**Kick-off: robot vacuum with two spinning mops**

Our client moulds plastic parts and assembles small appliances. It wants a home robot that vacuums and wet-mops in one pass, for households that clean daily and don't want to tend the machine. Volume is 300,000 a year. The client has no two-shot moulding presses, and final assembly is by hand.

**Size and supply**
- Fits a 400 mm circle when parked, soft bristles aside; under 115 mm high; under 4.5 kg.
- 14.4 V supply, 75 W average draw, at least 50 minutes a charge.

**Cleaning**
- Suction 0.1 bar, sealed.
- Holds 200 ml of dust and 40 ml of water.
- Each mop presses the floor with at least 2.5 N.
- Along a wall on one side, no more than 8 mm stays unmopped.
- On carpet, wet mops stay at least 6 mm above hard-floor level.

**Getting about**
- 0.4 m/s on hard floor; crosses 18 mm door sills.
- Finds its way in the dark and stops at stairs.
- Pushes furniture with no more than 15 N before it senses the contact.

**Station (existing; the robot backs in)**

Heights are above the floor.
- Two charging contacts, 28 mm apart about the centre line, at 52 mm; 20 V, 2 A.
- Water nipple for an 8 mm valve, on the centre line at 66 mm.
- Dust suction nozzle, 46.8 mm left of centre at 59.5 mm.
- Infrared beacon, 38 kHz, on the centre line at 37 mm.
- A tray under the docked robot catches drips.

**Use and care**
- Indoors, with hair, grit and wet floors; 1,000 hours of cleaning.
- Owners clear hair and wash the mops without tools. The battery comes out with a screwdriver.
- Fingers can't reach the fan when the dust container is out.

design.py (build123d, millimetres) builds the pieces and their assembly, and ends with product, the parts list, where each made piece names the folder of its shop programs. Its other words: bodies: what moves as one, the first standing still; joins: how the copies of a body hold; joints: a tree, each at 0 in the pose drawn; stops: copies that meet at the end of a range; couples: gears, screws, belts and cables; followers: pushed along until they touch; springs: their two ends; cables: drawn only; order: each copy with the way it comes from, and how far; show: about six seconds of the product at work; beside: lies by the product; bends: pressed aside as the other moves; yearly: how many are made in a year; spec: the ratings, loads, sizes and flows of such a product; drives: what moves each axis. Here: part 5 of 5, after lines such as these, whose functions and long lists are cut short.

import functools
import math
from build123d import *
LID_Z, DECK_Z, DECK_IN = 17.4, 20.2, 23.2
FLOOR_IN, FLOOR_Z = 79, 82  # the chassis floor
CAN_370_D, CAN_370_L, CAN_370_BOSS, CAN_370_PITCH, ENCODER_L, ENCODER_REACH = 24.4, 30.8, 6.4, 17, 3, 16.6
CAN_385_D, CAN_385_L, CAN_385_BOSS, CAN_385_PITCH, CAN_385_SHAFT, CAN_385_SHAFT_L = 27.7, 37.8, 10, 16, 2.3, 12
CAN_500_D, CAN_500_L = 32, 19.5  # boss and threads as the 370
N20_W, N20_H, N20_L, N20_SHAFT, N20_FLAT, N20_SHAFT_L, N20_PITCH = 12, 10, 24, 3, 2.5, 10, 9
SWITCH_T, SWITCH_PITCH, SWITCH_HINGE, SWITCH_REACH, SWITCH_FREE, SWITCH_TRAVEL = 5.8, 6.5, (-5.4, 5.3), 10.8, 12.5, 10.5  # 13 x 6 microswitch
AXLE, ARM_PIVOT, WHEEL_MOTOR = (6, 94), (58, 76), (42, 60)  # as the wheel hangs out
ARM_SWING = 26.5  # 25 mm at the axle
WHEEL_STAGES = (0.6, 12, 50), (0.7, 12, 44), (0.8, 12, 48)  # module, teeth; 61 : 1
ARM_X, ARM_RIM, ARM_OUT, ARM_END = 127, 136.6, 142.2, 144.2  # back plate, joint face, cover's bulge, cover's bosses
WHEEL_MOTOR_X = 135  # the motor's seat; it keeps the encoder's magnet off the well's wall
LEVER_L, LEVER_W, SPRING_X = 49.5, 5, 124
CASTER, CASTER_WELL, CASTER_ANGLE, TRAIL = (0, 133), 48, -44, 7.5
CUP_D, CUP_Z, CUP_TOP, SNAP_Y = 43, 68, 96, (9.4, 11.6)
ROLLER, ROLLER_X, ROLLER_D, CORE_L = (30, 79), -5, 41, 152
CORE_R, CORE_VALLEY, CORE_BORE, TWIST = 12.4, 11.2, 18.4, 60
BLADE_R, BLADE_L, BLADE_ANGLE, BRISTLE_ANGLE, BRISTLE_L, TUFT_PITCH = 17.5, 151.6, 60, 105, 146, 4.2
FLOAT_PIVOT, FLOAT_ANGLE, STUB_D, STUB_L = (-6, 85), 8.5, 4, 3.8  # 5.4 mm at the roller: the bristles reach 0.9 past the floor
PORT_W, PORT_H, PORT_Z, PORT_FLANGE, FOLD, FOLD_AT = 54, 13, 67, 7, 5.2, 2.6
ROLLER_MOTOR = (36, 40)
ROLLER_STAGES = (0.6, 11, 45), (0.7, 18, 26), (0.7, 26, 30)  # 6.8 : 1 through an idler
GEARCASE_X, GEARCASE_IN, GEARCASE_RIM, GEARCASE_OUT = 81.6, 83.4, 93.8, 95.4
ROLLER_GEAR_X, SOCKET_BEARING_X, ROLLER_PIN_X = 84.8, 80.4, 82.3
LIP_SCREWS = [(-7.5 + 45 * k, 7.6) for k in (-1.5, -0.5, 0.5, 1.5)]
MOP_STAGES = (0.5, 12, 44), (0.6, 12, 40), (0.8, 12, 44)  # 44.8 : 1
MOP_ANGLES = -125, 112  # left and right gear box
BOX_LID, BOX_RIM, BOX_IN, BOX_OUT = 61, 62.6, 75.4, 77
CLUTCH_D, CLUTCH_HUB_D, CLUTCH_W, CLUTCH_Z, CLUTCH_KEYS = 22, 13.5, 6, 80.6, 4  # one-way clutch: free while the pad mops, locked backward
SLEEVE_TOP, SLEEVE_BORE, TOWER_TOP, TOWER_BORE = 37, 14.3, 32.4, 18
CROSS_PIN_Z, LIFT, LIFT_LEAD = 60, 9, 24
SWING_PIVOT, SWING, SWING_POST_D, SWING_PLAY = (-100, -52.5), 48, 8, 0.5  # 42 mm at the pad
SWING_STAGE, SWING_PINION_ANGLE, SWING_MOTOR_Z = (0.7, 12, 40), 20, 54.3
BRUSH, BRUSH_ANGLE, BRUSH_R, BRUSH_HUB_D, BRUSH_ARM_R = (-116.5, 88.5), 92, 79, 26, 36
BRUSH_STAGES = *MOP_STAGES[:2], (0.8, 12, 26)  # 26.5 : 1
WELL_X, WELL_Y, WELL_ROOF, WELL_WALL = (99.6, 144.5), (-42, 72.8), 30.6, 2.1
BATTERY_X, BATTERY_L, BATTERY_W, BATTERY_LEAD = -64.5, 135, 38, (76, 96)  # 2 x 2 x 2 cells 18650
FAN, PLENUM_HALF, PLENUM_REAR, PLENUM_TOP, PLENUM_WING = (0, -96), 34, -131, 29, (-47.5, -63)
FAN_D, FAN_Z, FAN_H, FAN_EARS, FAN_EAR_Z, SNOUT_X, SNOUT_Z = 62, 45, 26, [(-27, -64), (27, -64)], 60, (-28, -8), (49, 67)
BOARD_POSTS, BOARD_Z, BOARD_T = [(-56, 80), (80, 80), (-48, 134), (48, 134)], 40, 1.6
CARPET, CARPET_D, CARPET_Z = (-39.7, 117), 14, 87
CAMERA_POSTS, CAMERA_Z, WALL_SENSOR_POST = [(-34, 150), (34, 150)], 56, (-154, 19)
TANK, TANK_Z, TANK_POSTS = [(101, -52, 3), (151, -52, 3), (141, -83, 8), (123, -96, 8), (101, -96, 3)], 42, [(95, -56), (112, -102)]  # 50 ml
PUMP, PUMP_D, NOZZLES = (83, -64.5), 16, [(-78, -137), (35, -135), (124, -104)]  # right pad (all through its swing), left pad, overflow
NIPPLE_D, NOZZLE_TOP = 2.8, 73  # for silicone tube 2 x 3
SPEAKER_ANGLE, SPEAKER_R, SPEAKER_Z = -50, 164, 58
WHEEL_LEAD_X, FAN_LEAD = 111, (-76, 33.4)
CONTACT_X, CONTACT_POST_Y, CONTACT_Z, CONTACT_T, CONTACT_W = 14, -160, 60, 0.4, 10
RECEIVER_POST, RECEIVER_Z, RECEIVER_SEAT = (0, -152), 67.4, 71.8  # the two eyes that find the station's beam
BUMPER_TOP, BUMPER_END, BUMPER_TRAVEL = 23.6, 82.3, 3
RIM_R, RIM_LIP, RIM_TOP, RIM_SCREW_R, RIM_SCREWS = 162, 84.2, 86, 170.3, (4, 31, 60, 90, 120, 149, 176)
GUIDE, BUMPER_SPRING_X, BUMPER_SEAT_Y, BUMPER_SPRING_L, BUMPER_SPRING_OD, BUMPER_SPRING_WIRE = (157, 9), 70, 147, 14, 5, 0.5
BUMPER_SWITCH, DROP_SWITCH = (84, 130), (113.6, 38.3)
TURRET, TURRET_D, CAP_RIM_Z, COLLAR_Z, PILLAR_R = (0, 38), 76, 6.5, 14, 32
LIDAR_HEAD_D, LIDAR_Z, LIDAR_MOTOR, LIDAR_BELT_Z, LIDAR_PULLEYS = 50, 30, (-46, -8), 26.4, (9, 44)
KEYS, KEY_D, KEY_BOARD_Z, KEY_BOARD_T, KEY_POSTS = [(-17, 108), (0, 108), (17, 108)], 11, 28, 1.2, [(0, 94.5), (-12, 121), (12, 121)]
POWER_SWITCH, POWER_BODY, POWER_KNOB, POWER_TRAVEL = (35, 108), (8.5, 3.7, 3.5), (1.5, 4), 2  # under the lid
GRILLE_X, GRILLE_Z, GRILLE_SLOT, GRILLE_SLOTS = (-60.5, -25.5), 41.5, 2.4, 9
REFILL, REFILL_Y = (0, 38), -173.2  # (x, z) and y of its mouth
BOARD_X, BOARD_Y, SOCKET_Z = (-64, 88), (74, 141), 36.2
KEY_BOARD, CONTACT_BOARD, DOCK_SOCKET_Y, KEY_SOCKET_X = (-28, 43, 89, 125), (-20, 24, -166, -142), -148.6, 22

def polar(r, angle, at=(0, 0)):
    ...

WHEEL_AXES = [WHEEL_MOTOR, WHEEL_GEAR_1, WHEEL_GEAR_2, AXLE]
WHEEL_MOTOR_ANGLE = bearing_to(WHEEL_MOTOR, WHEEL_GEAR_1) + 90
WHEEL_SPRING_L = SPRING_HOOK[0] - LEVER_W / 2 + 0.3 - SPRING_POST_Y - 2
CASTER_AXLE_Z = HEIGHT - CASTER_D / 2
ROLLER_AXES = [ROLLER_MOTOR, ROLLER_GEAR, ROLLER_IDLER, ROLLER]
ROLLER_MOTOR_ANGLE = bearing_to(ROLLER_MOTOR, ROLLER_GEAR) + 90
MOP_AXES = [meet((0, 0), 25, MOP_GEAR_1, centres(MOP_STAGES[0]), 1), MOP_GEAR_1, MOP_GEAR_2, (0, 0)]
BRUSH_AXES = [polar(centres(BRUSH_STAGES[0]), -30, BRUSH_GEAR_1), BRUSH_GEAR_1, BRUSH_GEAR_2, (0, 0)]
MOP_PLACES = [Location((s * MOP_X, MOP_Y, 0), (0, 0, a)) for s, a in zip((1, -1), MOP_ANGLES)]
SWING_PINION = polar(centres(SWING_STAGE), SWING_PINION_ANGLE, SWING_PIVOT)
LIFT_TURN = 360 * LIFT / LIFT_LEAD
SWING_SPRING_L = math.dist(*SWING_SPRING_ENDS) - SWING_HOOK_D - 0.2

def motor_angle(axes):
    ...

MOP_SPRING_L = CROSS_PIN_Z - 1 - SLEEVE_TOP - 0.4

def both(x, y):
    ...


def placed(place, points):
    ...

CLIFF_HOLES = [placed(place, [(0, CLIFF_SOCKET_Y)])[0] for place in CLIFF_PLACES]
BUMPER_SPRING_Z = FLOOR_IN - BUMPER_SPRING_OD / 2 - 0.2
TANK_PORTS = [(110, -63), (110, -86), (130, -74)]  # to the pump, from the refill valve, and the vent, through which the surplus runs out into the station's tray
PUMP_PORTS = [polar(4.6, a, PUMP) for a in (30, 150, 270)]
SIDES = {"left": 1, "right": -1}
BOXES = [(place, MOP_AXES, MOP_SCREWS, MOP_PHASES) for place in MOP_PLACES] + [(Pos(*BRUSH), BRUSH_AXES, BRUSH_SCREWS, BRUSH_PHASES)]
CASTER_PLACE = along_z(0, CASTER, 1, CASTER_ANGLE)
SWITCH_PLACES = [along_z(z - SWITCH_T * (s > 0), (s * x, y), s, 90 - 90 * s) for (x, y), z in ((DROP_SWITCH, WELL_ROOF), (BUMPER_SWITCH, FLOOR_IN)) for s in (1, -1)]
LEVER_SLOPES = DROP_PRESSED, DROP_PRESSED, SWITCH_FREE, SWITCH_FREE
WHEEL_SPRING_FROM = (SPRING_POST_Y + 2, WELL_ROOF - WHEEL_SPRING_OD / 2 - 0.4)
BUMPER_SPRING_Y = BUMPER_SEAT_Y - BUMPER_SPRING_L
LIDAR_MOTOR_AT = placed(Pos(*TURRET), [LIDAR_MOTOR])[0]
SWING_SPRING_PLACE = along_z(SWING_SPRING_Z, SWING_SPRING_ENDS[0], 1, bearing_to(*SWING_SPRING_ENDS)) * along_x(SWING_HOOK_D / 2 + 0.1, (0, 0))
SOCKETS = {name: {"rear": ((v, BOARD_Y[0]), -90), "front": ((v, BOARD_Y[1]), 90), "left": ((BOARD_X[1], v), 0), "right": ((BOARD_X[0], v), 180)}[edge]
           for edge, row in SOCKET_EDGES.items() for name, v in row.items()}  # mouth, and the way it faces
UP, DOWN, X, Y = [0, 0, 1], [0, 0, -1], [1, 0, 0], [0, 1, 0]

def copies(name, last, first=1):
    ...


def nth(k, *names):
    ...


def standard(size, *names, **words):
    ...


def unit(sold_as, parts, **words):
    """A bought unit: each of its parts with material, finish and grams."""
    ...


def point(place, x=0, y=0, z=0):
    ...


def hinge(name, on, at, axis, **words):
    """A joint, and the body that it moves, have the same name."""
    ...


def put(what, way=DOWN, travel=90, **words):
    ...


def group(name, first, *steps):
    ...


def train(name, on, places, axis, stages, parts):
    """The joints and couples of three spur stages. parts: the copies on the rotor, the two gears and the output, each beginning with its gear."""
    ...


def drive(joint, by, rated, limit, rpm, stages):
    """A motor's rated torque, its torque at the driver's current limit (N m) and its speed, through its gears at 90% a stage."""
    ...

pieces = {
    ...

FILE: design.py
    **unit("360 degree laser range scanner, 5 V 2 W, with belt motor", {"Lidar base": ("PC", "black plastic", 95), "Lidar head": ("PC", "black plastic", 55), "Lidar pulley": ("acetal", "black plastic", 0.6)}),
    **standard("round drive belt 1.5 mm, endless", "Lidar belt", material="polyurethane", finish="black rubber", grams=0.4, flexible=True),
    **unit("brushless blower motor with driver that holds it to 60 W, 14.4 V, 52000 rpm and 0.1 bar when sealed", {"Blower": ("PBT", "black plastic", 105), "Impeller": ("PBT", "black plastic", 35)}),
    **standard("lithium-ion battery pack 4S2P 18650, 14.4 V 5200 mAh, with protection board and thermistor", "Battery", material="lithium-ion cells", finish="#2f62b8 plastic", grams=400),
    **standard("micro diaphragm pump, 5 V 1 W, one inlet and two outlets with sprung anti-siphon valves", "Pump", material="ABS", finish="grey plastic", grams=22),
    **standard("push-in check valve 8 mm, with 3 mm barb", "Refill valve", material="acetal", finish="grey plastic", grams=1),
    **standard("silicone tube 4 x 6, cut to 26", "Dip tube", material="silicone", finish="clear rubber", grams=0.5),
    **standard("infrared cliff sensor module, 3.3 V", "Cliff sensor", material="PC", finish="#9aa4ac plastic", grams=1),
    **standard("infrared wall sensor module, 3.3 V", "Wall sensor", material="PC", finish="black plastic", grams=3),
    **standard("infrared dock receiver module with two eyes, 38 kHz, 3.3 V", "Dock receiver", material="PC", finish="#241418 plastic", grams=2),
    **standard("ultrasonic carpet sensor 300 kHz, 12 mm, 3.3 V", "Carpet sensor", material="aluminium", finish="aluminium", grams=3),
    **standard("structured-light camera module with two line lasers, 5 V 1 W", "Camera", material="PC", finish="black plastic", grams=18),
    **standard("mylar loudspeaker 28 mm, 8 ohm 1 W", "Speaker", material="steel", finish="black plastic", grams=6),
    **standard("pleated filter cartridge E11, 76 x 40 x 15, with flange and nylon pre-screen", "Filter", material="paper", finish="white paper", grams=14),
    **standard("nylon strip brush, 9 mm trim, cut to 146", "Bristle strip", material="nylon bristles", finish="#8d8d8a plastic", grams=3, flexible=True),
    **standard("nylon bristle tuft, 53 long", "Tuft", material="nylon bristles", finish="#1c1b1b plastic", grams=0.3, flexible=True),
    **unit("microfibre mop pad 138 mm, with self-adhesive hook disc", {"Mop pad": ("microfibre cloth", "#d9d6cc cloth", 16), "Hook disc": ("nylon fabric", "white cloth", 3)}),
}

bodies, joins, joints, stops, couples, followers, springs, drives, modules = {"frame": ["Chassis-1"]}, [], [], [], [], [], [], [], []

# ---- Drive wheels: each arm is pulled out by its spring, and presses its drop switch when it is right out
for k, (side, s) in enumerate(SIDES.items(), 1):
    arm, cover, inward, outward = f"{side.title()} arm-1", f"{side.title()} arm cover-1", [-s, 0, 0], [s, 0, 0]
    pivot, can_, rotor_, pinion, first, second, axle, bush, hub, tyre, screw_, spring, *pins = nth(
        k, "Arm pivot", "Wheel motor", "Wheel rotor", "Wheel pinion", "Wheel first gear", "Wheel second gear", "Axle gear", "Axle bush", "Hub", "Tyre", "Hub screw", "Wheel spring", "Wheel first pin", "Wheel second pin")
    cover_screws, can_screws = copies("Arm screw", 4 * k, 4 * k - 3), copies("Wheel motor screw", 2 * k, 2 * k - 1)
    bodies[f"{side} arm"] = [arm, cover, pivot, can_, bush, *pins, *cover_screws, *can_screws]
    joints.append(hinge(f"{side} arm", "frame", (s * ARM_X, *ARM_PIVOT), X, range=[0, ARM_SWING]))
    stops += [{"joint": f"{side} arm", "at": a, "between": [arm, "Chassis-1"]} for a in (0, ARM_SWING)]
    train(f"{side} wheel", f"{side} arm", [(s * ARM_X, *p) for p in WHEEL_AXES], X, WHEEL_STAGES, [[pinion, rotor_], [first], [second], [axle, hub, tyre, screw_]])
    joins += [[part, arm, "press"] for part in (pivot, bush, *pins)] + [[pinion, rotor_, "press"], [tyre, hub, "press"]]  # the tyre is stretched on over six keys
    springs.append({"copy": spring, "from": ["frame", [s * SPRING_X, *WHEEL_SPRING_FROM]], "to": [f"{side} arm", [s * SPRING_X, WHEEL_SPRING_FROM[0] + WHEEL_SPRING_L, WHEEL_SPRING_FROM[1]]]})
    drives.append(drive(f"{side} wheel", [can_, rotor_], 0.006, 0.0145, 8200, WHEEL_STAGES))
    modules += [group(f"{side} wheel", hub, put(tyre, outward, 30)),
                group(f"{side} wheel module", arm, put([bush, *pins], outward, 30), put([can_, rotor_], inward, 50), put(can_screws, outward, 15), put(pinion, outward, 15), put(axle, outward, 40),
                      put(second, outward, 20), put(first, outward, 20), put(cover, outward, 15), put(cover_screws, outward, 15), put(pivot, outward, 55), put(f"@{side} wheel", inward, 35), put(screw_, inward, 25))]

# ---- Caster
bodies["caster"], bodies["caster roller"] = ["Caster cup-1", "Caster axle-1"], ["Caster roller-1"]
CASTER_AXIS = [*polar(1, CASTER_ANGLE + 90), 0]
joints += [hinge("caster", "frame", (*CASTER, CUP_Z), UP), hinge("caster roller", "caster", point(CASTER_PLACE, TRAIL, 0, CASTER_AXLE_Z), CASTER_AXIS)]
joins += [["Caster axle-1", "Caster cup-1", "snap"], ["Caster clip-1", "Caster stem-1", "snap"]]
modules += [group("caster roller", "Caster roller-1", put("Caster axle-1", CASTER_AXIS, 30)),
            group("caster", "Caster cup-1", put("Caster stem-1", UP, 50), put("@caster roller", UP, 25), put("Caster washer-1", DOWN, 20))]

# ---- Roller: the chamber floats on two stubs, and lies on the floor by its weight
BLADES, BRISTLES, SOCKET_RINGS, IDLE_RINGS = copies("Blade", 4), copies("Bristle strip", 2), nth(1, "Socket bearing inner", "Socket bearing outer"), nth(1, "Idle bearing inner", "Idle bearing outer")
bodies["roller float"] = [*nth(1, "Roller chamber", "Roller frame", "Bellows", "Idle block", "Roller gear case", "Roller gear cover", "Roller motor", "Socket bush"), SOCKET_RINGS[1], IDLE_RINGS[1],
                          *copies("Frame screw", 3), *copies("Gear cover screw", 3), *copies("Gear case screw", 2), *copies("Roller motor screw", 2), *copies("Roller gear pin", 2)]
joints.append(hinge("roller float", "frame", (0, *FLOAT_PIVOT), X, range=[0, FLOAT_ANGLE], holds_by="load"))  # its weight presses it on the floor, which lifts it
stops += [{"joint": "roller float", "at": 0, "between": ["Roller chamber-1", "Chassis-1"]}, {"joint": "roller float", "at": FLOAT_ANGLE, "between": ["Roller gear case-1", "Bottom cover-1"]}]
train("roller", "roller float", [(ROLLER_GEAR_X, *p) for p in ROLLER_AXES], X, ROLLER_STAGES,
      [nth(1, "Roller pinion", "Roller rotor"), ["Roller gear-1"], ["Roller idler-1"], [*nth(1, "Socket gear", "Roller core", "Drive cap", "Idle cap", "Idle pin"), SOCKET_RINGS[0], IDLE_RINGS[0], *BLADES, *BRISTLES]])
joins += [[strip, "Roller core-1", "glue"] for strip in BLADES + BRISTLES] + [[pin, "Roller gear case-1", "press"] for pin in copies("Roller gear pin", 2)]
joins += [[f"{a}-1", f"{b}-1", "press"] for a, b in (
    ("Idle bearing inner", "Idle pin"), ("Socket bearing inner", "Socket gear"), ("Socket bearing outer", "Roller gear case"), ("Socket bush", "Roller gear cover"), ("Roller pinion", "Roller rotor"), ("Roller frame", "Roller chamber"))]
joins += [[f"{a}-1", f"{b}-1", "glue"] for a, b in (
    ("Drive cap", "Roller core"), ("Idle cap", "Roller core"), ("Idle pin", "Idle cap"), ("Idle bearing outer", "Idle block"), ("Bellows", "Roller chamber"), ("Guard wire", "Roller guard"))]
joins.append(["Idle block-1", "Roller chamber-1", "rests"])  # in use the guard holds it in its slot
GUARD = [*nth(1, "Roller guard", "Guard wire", "Guard lip", "Lip strip"), *copies("Lip screw", len(LIP_SCREWS))]
modules.append(group("guard", GUARD[0], *[put(part, UP, 12) for part in GUARD[1:4]], put(GUARD[4:], UP, 12)))
drives.append(drive("roller", ["Roller motor-1", "Roller rotor-1"], 0.0105, 0.026, 10200, ROLLER_STAGES))
STRIP_ANGLES = [BLADE_ANGLE + 90 * k for k in range(4)] + [BRISTLE_ANGLE + 180 * k for k in range(2)]
modules += [group("idle end", "Idle block-1", put(IDLE_RINGS, X, 8)),
            group("roller", "Roller core-1", *[put(strip, [0, *polar(1, a + TWIST / 2)], 20) for strip, a in zip(BLADES + BRISTLES, STRIP_ANGLES)],
                  put("Drive cap-1", X, 15), put("Idle cap-1", [-1, 0, 0], 15), put("Idle pin-1", [-1, 0, 0], 12), put("@idle end", [-1, 0, 0], 8)),
            group("roller gear cover", "Roller gear cover-1", put("Socket bush-1", [-1, 0, 0], 8)),
            group("roller drive", "Roller gear case-1", put(SOCKET_RINGS, X, 20), put(copies("Roller gear pin", 2), X, 20), put(nth(1, "Roller motor", "Roller rotor"), [-1, 0, 0], 25), put(copies("Roller motor screw", 2), X, 20),
                  *[put(part, X, 20) for part in nth(1, "Roller pinion", "Socket gear", "Roller idler", "Roller gear")], put("@roller gear cover", X, 15), put(copies("Gear cover screw", 3), X, 12)),
            group("roller module", "Roller chamber-1", put("@roller", UP, 40), put("@roller drive", X, 60), put(copies("Gear case screw", 2), DOWN, 50), put("Roller frame-1", UP, 25),
                  put(copies("Frame screw", 3), UP, 15), put("Bellows-1", [0, -1, 0], 15))]

# ---- Mops and side brush: three gear boxes with the same first two stages
bodies["mop swing"], bodies["mop yield"], bodies["swing pinion"] = ["Swing sector-1"], ["Swing case-1"], ["Swing pinion-1", "Swing shaft-1"]
joints += [hinge("mop swing", "frame", (*SWING_PIVOT, BOX_RIM), UP, range=[-SWING, 0]), hinge("swing pinion", "frame", (*SWING_PINION, BOX_RIM), UP)]
joints.append(hinge("mop yield", "mop swing", (*SWING_PIVOT, BOX_RIM), UP, range=[0, SWING], after={"mop swing": -SWING}))  # pushed right in, it loads the sector with 0.21 N m
stops += [{"joint": "mop yield", "at": 0, "between": ["Swing case-1", "Swing sector-1"]}, {"joint": "mop yield", "at": SWING, "between": ["Swing case-1", "Chassis-1"]}]
springs.append({"copy": "Swing spring-1", "from": ["mop swing", point(SWING_SPRING_PLACE)], "to": ["mop yield", point(SWING_SPRING_PLACE, z=SWING_SPRING_L)]})
couples.append({"follows": "swing pinion", "drive": "mop swing", "ratio": -SWING_STAGE[2] / SWING_STAGE[1], "between": ["Swing pinion-1", "Swing sector-1"]})
joins.append(["Swing pinion-1", "Swing shaft-1", "press"])
drives.append(drive("mop swing", ["Swing motor-1", "Swing shaft-1"], 0.06, 0.1, 30, [SWING_STAGE]))
modules.append(group("swing drive", "Swing bracket-1", put(["Swing motor-1", "Swing shaft-1"], DOWN, 20), put(copies("Swing motor screw", 2), UP, 15), put("Swing pinion-1", UP, 12)))
for k, (name, case, (place, axes, _, _)) in enumerate(zip(("left mop", "right mop", "side brush"), nth(1, "Mop case", "Swing case", "Brush case"), BOXES), 1):
    pinion, first, second = nth(k, "Box pinion", "Box first gear", "Box second gear")
    pins, can_screws, lid_screws = copies("Box pin", 2 * k, 2 * k - 1), copies("Box motor screw", 2 * k, 2 * k - 1), copies("Box screw", 3 * k, 3 * k - 2)
    on, places = "mop yield" if k == 2 else "frame", [point(place, *p, BOX_RIM) for p in axes]
    if name == "side brush":
        lid, can_, rotor_, bush = nth(1, "Brush lid", "Brush motor", "Brush rotor", "Brush bush")
        train(name, on, places, UP, BRUSH_STAGES, [[pinion, rotor_], [first], [second], [*nth(1, "Brush gear", "Brush core", "Brush hub"), *copies("Tuft", 3)]])
        joins += [[bush, case, "press"], ["Brush core-1", "Brush gear-1", "snap"], ["Brush hub-1", "Brush core-1", "press"]] + [[tuft, "Brush hub-1", "glue"] for tuft in copies("Tuft", 3)]
        drives.append(drive(name, [can_, rotor_], 0.002, 0.01, 5600, BRUSH_STAGES))
        modules.append(group(name, "Brush hub-1", put("Brush core-1", UP, 20), put(copies("Tuft", 3), DOWN, 10)))
        output = [put(bush, DOWN, 30), put("Brush gear-1", DOWN, 40)]
    else:
        side, s = list(SIDES.items())[k - 1]
        sleeve = f"{side.title()} sleeve-1"
        lid, can_, rotor_, cap, inner, outer, clutch, clutch_hub, spring, spindle, cross, magnet, holder, keeper, hooks, cloth = nth(
            k, "Mop lid", "Mop motor", "Mop rotor", "Sleeve cap", "Mop bearing inner", "Mop bearing outer", "Clutch ring", "Clutch hub", "Mop spring", "Spindle", "Cross pin", "Spindle magnet", "Mop holder", "Holder pin", "Hook disc", "Mop pad")
        bodies[on] += [lid, can_, outer, clutch, *pins, *can_screws, *lid_screws]
        train(name, on, places, UP, MOP_STAGES, [[pinion, rotor_], [first], [second], [sleeve, cap, inner]])
        bodies[f"{side} lift"] = [spindle, cross, magnet, holder, keeper, hooks, cloth]
        joints.append({**hinge(f"{side} lift", name, places[3], UP, range=sorted((0, -s * LIFT_TURN))), "type": "screw", "pitch": s * LIFT_LEAD})
        bodies[f"{side} clutch"] = [clutch_hub]
        joints.append(hinge(f"{side} clutch", name, point(place, z=CLUTCH_Z), UP))
        couples.append({"follows": f"{side} clutch", "drive": f"{side} lift", "ratio": 1, "between": [clutch_hub, spindle]})  # by the spindle's flats
        springs.append({"copy": spring, "from": [name, point(place, z=SLEEVE_TOP + 0.4)], "to": [f"{side} lift", point(place, z=SLEEVE_TOP + 0.4 + MOP_SPRING_L)]})
        joins += [[a, b, "press"] for a, b in ((cap, sleeve), (inner, sleeve), (outer, case), (cross, spindle), (clutch, case))] + [[keeper, holder, "glue"], [keeper, magnet, "magnet"], [hooks, holder, "glue"]]
        stops += [{"joint": f"{side} lift", "at": a, "between": [cross, sleeve]} for a in (0, -s * LIFT_TURN)]
        drives.append(drive(name, [can_, rotor_], 0.006, 0.0145, 8200, MOP_STAGES))
        modules += [group(f"{side} spindle", spindle, put(magnet, DOWN, 25), put(cross, [*polar(1, MOP_ANGLES[k - 1]), 0], 16)),
                    group(f"{side} sleeve", sleeve, put(f"@{side} spindle", DOWN, 60), put(spring, DOWN, 30), put(cap, DOWN, 12)),
                    group(f"{side} pad", holder, put(keeper, DOWN, 20), put([hooks, cloth], UP, 12))]  # the pad peels off its hook disc for washing
        output = [put([clutch, clutch_hub], DOWN, 30), put([inner, outer], DOWN, 25), put(f"@{side} sleeve", DOWN, 40)]
    joins += [[pinion, rotor_, "press"]] + [[pin, case, "press"] for pin in pins]
    modules += [group(f"{name} lid", lid, put([can_, rotor_], DOWN, 40), put(can_screws, UP, 10), put(pinion, UP, 10)),
                group(f"{name} box", case, put(pins, DOWN, 20), *output, put(second, DOWN, 45), put(first, DOWN, 45), put(f"@{name} lid", DOWN, 40), put(lid_screws, DOWN, 40))]

# ---- Bumper and switches
bodies["bumper"] = [*nth(1, "Bumper", "Bumper window", "Bumper rim"), *copies("Rim screw", len(RIM_SCREWS))]
joints.append({**hinge("bumper", "frame", (0, BUMPER_SEAT_Y, BUMPER_END), Y, range=[-BUMPER_TRAVEL, 0]), "type": "slide"})  # the straight stroke; from the side, 8 to 13 N drive it along its V guides
stops += [{"joint": "bumper", "at": a, "between": ["Bumper rim-1", "Chassis-1"]} for a in (0, -BUMPER_TRAVEL)]
springs += [{"copy": spring, "from": ["frame", [x, BUMPER_SPRING_Y, z]], "to": ["bumper", [x, BUMPER_SEAT_Y, z]]} for spring, (x, z) in zip(copies("Bumper spring", 2), both(BUMPER_SPRING_X, BUMPER_SPRING_Z))]
joins.append(["Bumper window-1", "Bumper-1", "glue"])
modules.append(group("bumper", "Bumper-1", put("Bumper window-1", Y, 15), put("Bumper rim-1", UP, 20), put(copies("Rim screw", len(RIM_SCREWS)), UP, 12)))
for k, (name, place, slope, worked_by) in enumerate(zip(("left drop switch", "right drop switch", "left bumper switch", "right bumper switch"), SWITCH_PLACES, LEVER_SLOPES, nth(1, "Left arm", "Right arm", "Bumper rim", "Bumper rim")), 1):
    bodies[name] = [f"Switch lever-{k}"]
    joints.append(hinge(name, "frame", point(place, *SWITCH_HINGE, SWITCH_T / 2), UP if k % 2 else DOWN, range=[SWITCH_FREE - SWITCH_TRAVEL - slope, SWITCH_FREE - slope]))
    followers.append({"joint": name, "between": [f"Switch lever-{k}", worked_by], "toward": 1})
joins += [[switch, "Chassis-1", "press"] for switch in copies("Switch", 2)]
joins += [pair for k in range(1, 5) for pair in ([f"Cliff sensor-{k}", "Chassis-1", "press"], [f"Cliff window-{k}", f"Cliff sensor-{k}", "press"])]
bodies["power switch"] = ["Power knob-1"]
joints.append({**hinge("power switch", "frame", (*POWER_SWITCH, KEY_BOARD_Z - 2), X, range=[-POWER_TRAVEL, 0], holds_by=["Power knob-1", "Power switch-1"]), "type": "slide"})
stops += [{"joint": "power switch", "at": a, "between": ["Power knob-1", "Power switch-1"]} for a in (0, -POWER_TRAVEL)]
joins.append(["Power switch-1", "Key board-1", "solder"])

# ---- Lidar, fan and what stands still
bodies["lidar"], bodies["lidar pulley"], bodies["fan"] = ["Lidar head-1"], ["Lidar pulley-1"], ["Impeller-1"]
joints += [hinge("lidar", "frame", (*TURRET, LIDAR_BELT_Z), UP), hinge("lidar pulley", "frame", (*LIDAR_MOTOR_AT, LIDAR_BELT_Z), UP), hinge("fan", "frame", (*FAN, FAN_Z), UP)]
couples.append({"follows": "lidar pulley", "drive": "lidar", "between": ["Lidar pulley-1", "Lidar head-1"], "belt": "Lidar belt-1"})
drives += [drive("lidar", ["Lidar base-1", "Lidar pulley-1"], 0.0004, 0.002, 1500, [(0, *LIDAR_PULLEYS)]), drive("fan", ["Blower-1", "Impeller-1"], 0.008, 0.011, 52000, [])]
joins += [[f"{a}-1", f"{b}-1", how] for a, b, how in (
    ("Carpet sensor", "Chassis", "glue"), ("Blower", "Fan seat", "press"), ("Pump", "Chassis", "press"), ("Speaker", "Chassis", "glue"), ("Refill valve", "Upper shell", "press"), ("Tank lid", "Tank", "weld"), ("Dip tube", "Tank lid", "press"),
    ("Bin lid", "Bin", "snap"), ("Bin seal", "Bin lid", "glue"), ("Filter", "Bin", "press"), ("Filter gasket", "Filter", "glue"), ("Port gasket", "Bin", "glue"), ("Snout gasket", "Blower", "glue"))]
joins += [[flap, "Bin-1", "glue"] for flap in nth(1, "Flap", "Port flap")]  # along one edge only: the air lifts the rest
joins += [[f"Lid magnet-{k}", "Upper shell-1" if k <= 4 else "Lid-1", "glue"] for k in range(1, 9)] + [[f"Lid magnet-{k}", f"Lid magnet-{k + 4}", "magnet"] for k in range(1, 5)]

modules += [group("blower", ["Blower-1", "Impeller-1"], put("Snout gasket-1", [0, -1, 0], 15)),
            group("lidar", nth(1, "Lidar base", "Lidar head", "Lidar pulley"), {"put": ["Lidar belt-1"], "in_place": "wound"}),  # the belt is stretched over the pulleys
            group("tank lid", "Tank lid-1", put("Dip tube-1", UP, 10)),
            group("tank", "Tank-1", put("@tank lid", DOWN, 40)),
            group("bin lid", "Bin lid-1", put("Bin seal-1", UP, 15)),
            group("bin", "Bin-1", put("Filter-1", [0, -1, 0], 20), put(nth(1, "Filter gasket", "Port flap", "Port gasket"), [0, -1, 0], 10), {"put": ["Flap-1"], "path": [[0, -3, 0], [0, 0, -60]]}, put("@bin lid", DOWN, 15)),
            group("lid", "Lid-1", put(copies("Lid magnet", 8, 5), UP, 10)),
            group("key board", "Key board-1", put(nth(1, "Power switch", "Power knob"), DOWN, 10)),
            group("shell", "Upper shell-1", put(copies("Lid magnet", 4), DOWN, 15), put("Turret cap-1", DOWN, 20), put(copies("Turret screw", 4), UP, 25),
                  put("@lidar", UP, 45), put(copies("Lidar screw", 3), UP, 20), put("Keypad-1", UP, 15), put("@key board", UP, 15),
                  put(copies("Key board screw", len(KEY_POSTS)), UP, 15), put("Refill valve-1", [0, -1, 0], 25))]

order = [
    *modules,
    {"put": ["Chassis-1"]},
    *[put(nth(k, "Switch", "Switch lever")) for k in range(1, 5)], put(copies("Switch screw", 2)),
    *[put(f"@{name} box") for name in ("left mop", "right mop", "side brush")], put(copies("Box mounting screw", 5)),
    put("Swing sector-1"), put("Swing washer-1"), put("Swing screw-1"), put("Swing spring-1"), put("@swing drive"), put(copies("Bracket screw", 2)),
    put("Fan seat-1"), put("@blower"), put(copies("Blower screw", 2)), put("Fan cover-1"), put(copies("Fan cover screw", 3)),
    put(nth(1, "Emptying duct", "Exhaust cover")), put(copies("Duct screw", 4)), put("Dock receiver-1"), put("Receiver screw-1"),
    put("@tank"), put(copies("Tank screw", 2)), put(["Pump-1", "Speaker-1", "Camera-1", "Wall sensor-1", "Contact board-1"]), put(copies("Sensor screw", 3)), put(copies("Contact", 2)), put(copies("Contact screw", 2)),
    put(["Carpet sensor-1", *copies("Cliff sensor", 4)], UP, 20), put(copies("Cliff window", 4), UP, 12), put("@caster", UP, 45), {"put": ["Caster clip-1"], "path": [[-8, 0, 0], [0, 0, -40]]},
    put("@roller module", UP, 70),
    *[put(f"@{side} wheel module", UP, 70, turn={"at": [0, *ARM_PIVOT], "axis": X, "angle": ARM_SWING / 2}) for side in SIDES], put(copies("Wheel spring", 2)),
    put("@bumper", UP, 80), put(copies("Bumper spring", 2)),
    put("Counterweight-1"), put(copies("Weight washer", 2)), put(copies("Weight screw", 2)), put("Main board-1"), put(copies("Board screw", 4)),
    put("@shell"), put(copies("Shell screw", 6, 2), UP, 25),
    put("Battery-1", UP, 45), put("Bottom cover-1", UP, 55), put([*copies("Cover screw", 5), "Shell screw-1"], UP, 20),
    put("@bin"), put("@lid", DOWN, 25), put("@left pad", UP, 25), put("@right pad", UP, 25), put("@side brush", UP, 20), put("@guard", UP, 20),
]


def lead(d, finish, *corners):
    """A cable in straight runs, with a bend at each corner. A corner (x, y, z, body) moves with that body."""
    points, on = [Vector(c[:3]) for c in corners], [c[3] if len(c) > 3 else "frame" for c in corners]
    ways = [(b - a).normalized() for a, b in zip(points, points[1:])]
    marks = [(on[0], points[0], ways[0])]
    for body, corner, before, after in zip(on[1:], points[1:], ways, ways[1:]):
        back = max(1.5, 3.3 * d * math.tan(math.radians(before.get_angle(after)) / 2))
        marks += [(body, corner - before * back, before), (body, corner + after * back, after)]
    marks.append((on[-1], points[-1], ways[-1]))
    marks = [m for m, following in zip(marks, marks[1:]) if (following[1] - m[1]).length > 1.5 or m is marks[0]] + marks[-1:]
    return {"d": d, "finish": finish, "through": [[body, [round(v, 2) for v in p], [round(v, 3) for v in way]] for body, p, way in marks]}


def plugged(socket, straight, d, *corners, aside=0):
    """A lead from a socket of the main board, which runs straight for so far before its first corner."""
    mouth, way = SOCKETS[socket]
    mouth = polar(aside, way + 90, mouth)
    return lead(d, "red plastic" if d > 2 else "black plastic", (*mouth, SOCKET_Z), (*polar(straight, way, mouth), SOCKET_Z), *corners)


def tube(*corners):
    """Silicone tube 2 x 3. It is pushed 4 mm over each nipple and drawn to the nipple's end"""
    return lead(3, "clear rubber", *corners)


# Supply rails
#   DOCK   20 V, 2 A from the station, through the rear contacts and a 3 A fuse to the step-down charger BQ24650: 2 A, then 16.76 V. It needs neither the controller nor any charge in the pack
#   BAT    14.4 V (12 to 16.8), 7.7 A with every motor at its rated load: the pack, through its protection board, a 10 A JST VH plug and a 10 A fuse
#   VM     BAT behind the cut-off Q1, 7 A: all motors. The controller must hold it on, and drops it on cliff, bumper, wheel-drop, overcurrent and watchdog; the stop key opens it through a diode of its own
#   +5V    3 A, step-down converter from BAT: lidar, camera, pump, amplifier. The slide switch under the lid turns it off, and with it +3V3 and VM
#   +3V3   0.8 A, regulator from +5V: controller, navigation and radio module with its chip antenna, gyroscope, encoders, sensors, keys
# Loads, each on its own lead and keyed plug, with its driver's current limit. A lead carries the return too, and its cores are drawn as one
#   wheels 2 x 1.2 A, mops 2 x 1.2 A and mop swing 0.15 A: a DRV8870 each, Hall encoders to the controller; six cores
#   roller 3 A (two pins a pole) and side brush 0.6 A: a DRV8870 each; two cores
#   All seven shunts go to ADC inputs: the controller finds a jam, and the ends of lift and swing, by the current and the encoder
#   fan 4.2 A: its own driver on VM, with PWM and speed signal; four cores on a Micro-Fit plug
#   pump 0.2 A and lidar motor 0.2 A: low-side MOSFETs; the lidar's data by UART, the camera's by USB
#   cliff, wall and carpet sensors: ADC inputs; dock receiver, drop and bumper switches and keys: inputs with pull-ups; speaker: class D amplifier
#   There are no brakes: the drivers short the motors
#   In reverse and in turns on the spot the controller holds each wheel to 0.26 N m
LANE, ROOF_LANE, TUBE_LANE, LOOP_Z = DECK_IN + 1.9, WELL_ROOF - SWITCH_T / 2, DECK_IN + 3.8, 48  # under the deck, over the wheel wells, over the duct, and the spare loops over the roller
WHEEL_SOCKET, ENCODER_X, ENCODER_Z = polar(ENCODER_REACH - 2, WHEEL_MOTOR_ANGLE + 90, WHEEL_MOTOR), WHEEL_MOTOR_X - CAN_370_L + 4, BOX_LID - CAN_370_L + 2
MOP_SOCKETS = [[point(place, *polar(reach, motor_angle(MOP_AXES) + turn, MOP_AXES[0]), ENCODER_Z) for reach in (ENCODER_REACH + 13, ENCODER_REACH)] for place, turn in zip(MOP_PLACES, (90, -90))]
ROLLER_TERMINAL, BRUSH_TERMINAL = polar(-CAN_385_D / 3, ROLLER_MOTOR_ANGLE, ROLLER_MOTOR), polar(-CAN_500_D / 3, motor_angle(BRUSH_AXES), placed(Pos(*BRUSH), BRUSH_AXES)[0])
PORT_TOP, NIPPLE_TOP, CLIFF_PLUG_Z, DROP_LEAD_Y, SWING_SOCKET_Z, DOCK_SOCKET_Z = FLOOR_IN - 35, TANK_Z - 6, FLOOR_IN - 1.5, DROP_SWITCH[1] - 3.3, SWING_MOTOR_Z - N20_L - 2.3, CONTACT_Z - 3.5
cables = [
    # The pack's three cores lie side by side. Their loop lets it be plugged in while it lies beside its bay
    lead(2, "red plastic", (BATTERY_X + BATTERY_L + 8, 90, 67), (89, 90, 67), (89, 71, 67), (89, 71, 82), (89, 102, 82), (89, 102, 60.5), (*BATTERY_LEAD, 60.5), (*BATTERY_LEAD, BOARD_Z)),
    *[plugged(f"{side} wheel", abs(s * WHEEL_LEAD_X - BOARD_X[s > 0]), 2.4, (s * WHEEL_LEAD_X, 61, SOCKET_Z), (s * 119, *WHEEL_SOCKET, f"{side} arm"), (s * ENCODER_X, *WHEEL_SOCKET, f"{side} arm")) for side, s in SIDES.items()],
    plugged("left mop", 9, 2.4, (84, 65, 26.5), (98, 65, 26.5), (98, -35, 26.5), (98, -66, ENCODER_Z), *MOP_SOCKETS[0]),
    plugged("right mop", 9, 2.4, (-92, 65, SOCKET_Z), (-92, -5, SOCKET_Z), (-94, -26, 27), (*SWING_PIVOT, 27), *[(*p, "mop yield") for p in MOP_SOCKETS[1]]),
    plugged("swing", 13, 1.8, (SWING_PINION[0], 61, SOCKET_Z), (SWING_PINION[0], 0, SOCKET_Z), (SWING_PINION[0], -20, SWING_SOCKET_Z), (SWING_PINION[0], SWING_PINION[1] + 9.9, SWING_SOCKET_Z)),
    plugged("fan", 17, 3, (-75.5, 57, SOCKET_Z), (-75.5, *FAN_LEAD), (-18, *FAN_LEAD), (-18, FAN_LEAD[0], FAN_Z)),
    plugged("dock", 15, 2.6, (-22, 53, SOCKET_Z), (-71.5, 53, SOCKET_Z), (-71.5, 0, 42), (-71.5, -64, 42), (-40.5, -76, 42), (-40.5, -100, 42), (-40.5, -118, 33), (-40.5, -139, 33), (-2, -139, 33), (14, -139, 39),
            (34, DOCK_SOCKET_Y, 39), (34, DOCK_SOCKET_Y, DOCK_SOCKET_Z), (CONTACT_BOARD[1], DOCK_SOCKET_Y, DOCK_SOCKET_Z)),
    # Lidar and keys ride in the shell: with 190 mm of lead they are plugged in while it is held 100 mm open
    plugged("lidar", 7, 2.2, (4, 54, LOOP_Z), (4, 44, LOOP_Z), (-60, 44, LOOP_Z), (-60, 3, LOOP_Z), (-32, 3, LOOP_Z), (-14, 3, LIDAR_Z + 4.5), (0, 3, LIDAR_Z + 4.5), (0, TURRET[1] - 24, LIDAR_Z + 4.5)),
    plugged("keys", 6, 1.2, (17, 56, LOOP_Z), (17, 8, LOOP_Z), (37, 8, LOOP_Z), (37, 28, LOOP_Z), (37, 28, 26), (37, 60, 26), (KEY_SOCKET_X, 76, 26), (KEY_SOCKET_X, KEY_BOARD[2], 26)),
    plugged("roller", 29, 2.6, (GEARCASE_X - CAN_385_L - 2.5, *ROLLER_TERMINAL, "roller float")),
    plugged("side brush", 6, 1.8, (*BRUSH_TERMINAL, BOX_LID - CAN_500_L - 2.4)),
    plugged("pump", 19, 1.6, (60, 55, LANE), (88.5, 55, LANE), (88.5, -46, LANE), (88.5, -46, 65), (*polar(PUMP_D / 2, 70, PUMP), 65)),
    plugged("speaker", 16, 1.6, (66, 58, LANE), (91.5, 58, LANE), (91.5, -30, LANE), (92, -55, 34), (96.5, -90, 40), (96.5, -115, 40), (96.5, -115, SPEAKER_Z), (*polar(SPEAKER_R - 5, SPEAKER_ANGLE), SPEAKER_Z)),
    plugged("receiver", 13, 1.6, (74, 61, LANE), (94.5, 61, LANE), (94.5, -30, LANE), (95, -62, 31), (99.5, -100, 37), (99.5, -119, 37), (84, -130, 45), (62, -137, RECEIVER_Z), (40, -148, RECEIVER_Z),
            (6.5, -148, RECEIVER_Z), (6.5, RECEIVER_POST[1] - 6, RECEIVER_Z)),
    plugged("camera", 11, 2, (0, BOARD_Y[1] + 11, CAMERA_Z - 13)),
    plugged("carpet", 5.5, 1.6, (CARPET[0], BOARD_Y[1] + 5.5, 48), (*CARPET, 48), (*CARPET, CARPET_Z - 10)),
    plugged("left drop", 6, 1.6, (102.4, 96, ROOF_LANE), (102.4, DROP_LEAD_Y, ROOF_LANE), (DROP_SWITCH[0] - 5.3, DROP_LEAD_Y, ROOF_LANE)),
    plugged("right drop", 8, 1.6, (-88, 103, ROOF_LANE), (-102.4, 96, ROOF_LANE), (-102.4, DROP_LEAD_Y, ROOF_LANE), (5.3 - DROP_SWITCH[0], DROP_LEAD_Y, ROOF_LANE)),
    *[plugged(f"{side} bumper", 6, 1.6, (s * BUMPER_SWITCH[0] + 5.08 * (s > 0), BUMPER_SWITCH[1] - 3.5, SOCKET_Z), (s * BUMPER_SWITCH[0] + 5.08 * (s > 0), BUMPER_SWITCH[1] - 3.5, FLOOR_IN - 3.5)) for side, s in SIDES.items()],
    # Each cliff sensor's socket stands through the chassis floor, and is plugged from inside before the shell goes on
    *[plugged(f"{side} front cliff", 10, 1.6, (*hole, SOCKET_Z), (*hole, CLIFF_PLUG_Z)) for side, hole in zip(("right", "left"), CLIFF_HOLES)],
    plugged("left cliff", 10, 1.6, (108, 90, ROOF_LANE), (138, 76, ROOF_LANE), (138, 50, ROOF_LANE), (150, 50, ROOF_LANE), (150, 50, 58), (*CLIFF_HOLES[3], 66), (*CLIFF_HOLES[3], CLIFF_PLUG_Z)),
    plugged("right sensors", 5, 1.6, (-76, 130, ROOF_LANE), (-88, 131, ROOF_LANE), (-138, 78, ROOF_LANE), (-138, 50, ROOF_LANE), (-150, 50, ROOF_LANE), (-150, 50, 58), (*CLIFF_HOLES[2], 66), (*CLIFF_HOLES[2], CLIFF_PLUG_Z), aside=-2),
    plugged("right sensors", 5, 1.6, (-76, 126, ROOF_LANE), (-86, 127, ROOF_LANE), (-134, 76, ROOF_LANE), (-134, 33, ROOF_LANE), (-155, 33, ROOF_LANE), (-155, 33, CAMERA_Z - 10), aside=2),
    # Water: refill valve to tank, tank to pump, pump to the nozzle over each pad, and the overflow, which also vents the tank, out through the floor
    tube((REFILL[0], REFILL_Y + 14, REFILL[1]), (REFILL[0], -147, REFILL[1]), (30, -143, TUBE_LANE), (60, -128, TUBE_LANE), (62, -98, TUBE_LANE), (84, TANK_PORTS[1][1], LANE), (*TANK_PORTS[1], LANE), (*TANK_PORTS[1], NIPPLE_TOP)),
    tube((*TANK_PORTS[0], NIPPLE_TOP), (*TANK_PORTS[0], LANE), (*PUMP_PORTS[0], LANE), (*PUMP_PORTS[0], PORT_TOP)),
    tube((*PUMP_PORTS[1], PORT_TOP), (*PUMP_PORTS[1], TUBE_LANE), (42, -80, TUBE_LANE), (42, -120, TUBE_LANE), (24, NOZZLES[0][1], 29), (*NOZZLES[0], 29), (*NOZZLES[0], NOZZLE_TOP)),
    tube((*PUMP_PORTS[2], PORT_TOP), (*PUMP_PORTS[2], TUBE_LANE), (49, -86, TUBE_LANE), (49, -118, TUBE_LANE), (*NOZZLES[1], TUBE_LANE), (*NOZZLES[1], NOZZLE_TOP)),
    tube((*TANK_PORTS[2], NIPPLE_TOP), (*TANK_PORTS[2], LANE), (*NOZZLES[2], LANE), (*NOZZLES[2], NOZZLE_TOP)),
]

product = {
    "name": "Robot vacuum with two spinning mops",
    "yearly": 300000,
    "pieces": pieces, "bodies": bodies, "joins": joins, "joints": joints, "stops": stops, "couples": couples, "followers": followers, "springs": springs, "drives": drives, "order": order,
    "cables": cables,
    "bends": [["Bellows-1", "Chassis-1"], *[[strip, "Roller chamber-1"] for strip in BRISTLES]],  # the bellows as the chamber sinks; bristles in the comb
    "beside": GUARD[:1],
    "show": [
        {"move": {"left arm": ARM_SWING, "right arm": ARM_SWING, "roller float": FLOAT_ANGLE, "caster": -90 - CASTER_ANGLE, "lidar": 360}, "seconds": 1},
        {"move": {"left wheel": 270, "right wheel": 270, "caster roller": 750, "roller": 720, "side brush": -540, "left mop": -360, "right mop": 360, "lidar": 900, "fan": 1800}, "seconds": 1.5, "steady": True},
        {"move": {"left wheel": 540, "right wheel": 450, "roller": 1440, "side brush": -1080, "left mop": -720, "right mop": 720, "mop swing": -SWING, "lidar": 1440, "fan": 3600}, "seconds": 1.5, "steady": True},
        {"move": {"mop yield": SWING / 2, "lidar": 1560}, "seconds": 0.3},
        {"move": {"bumper": -BUMPER_TRAVEL, "mop yield": 0, "mop swing": 0, "lidar": 1800}, "seconds": 0.7},
        {"move": {"bumper": 0, "left mop": -720 + LIFT_TURN, "right mop": 720 - LIFT_TURN, "left lift": -LIFT_TURN, "right lift": LIFT_TURN, "left wheel": 410, "right wheel": 580, "lidar": 2160}, "seconds": 1},
    ],
    "spec": {
        "grams": 4000,
        "volts": 14.4, "watts": 75,
        "flows": [{"of": "air", "bar": 0.1, "in": [ROLLER_X, 3, PORT_Z], "out": [sum(GRILLE_X) / 2, -160, sum(SNOUT_Z) / 2]}],
    },
}
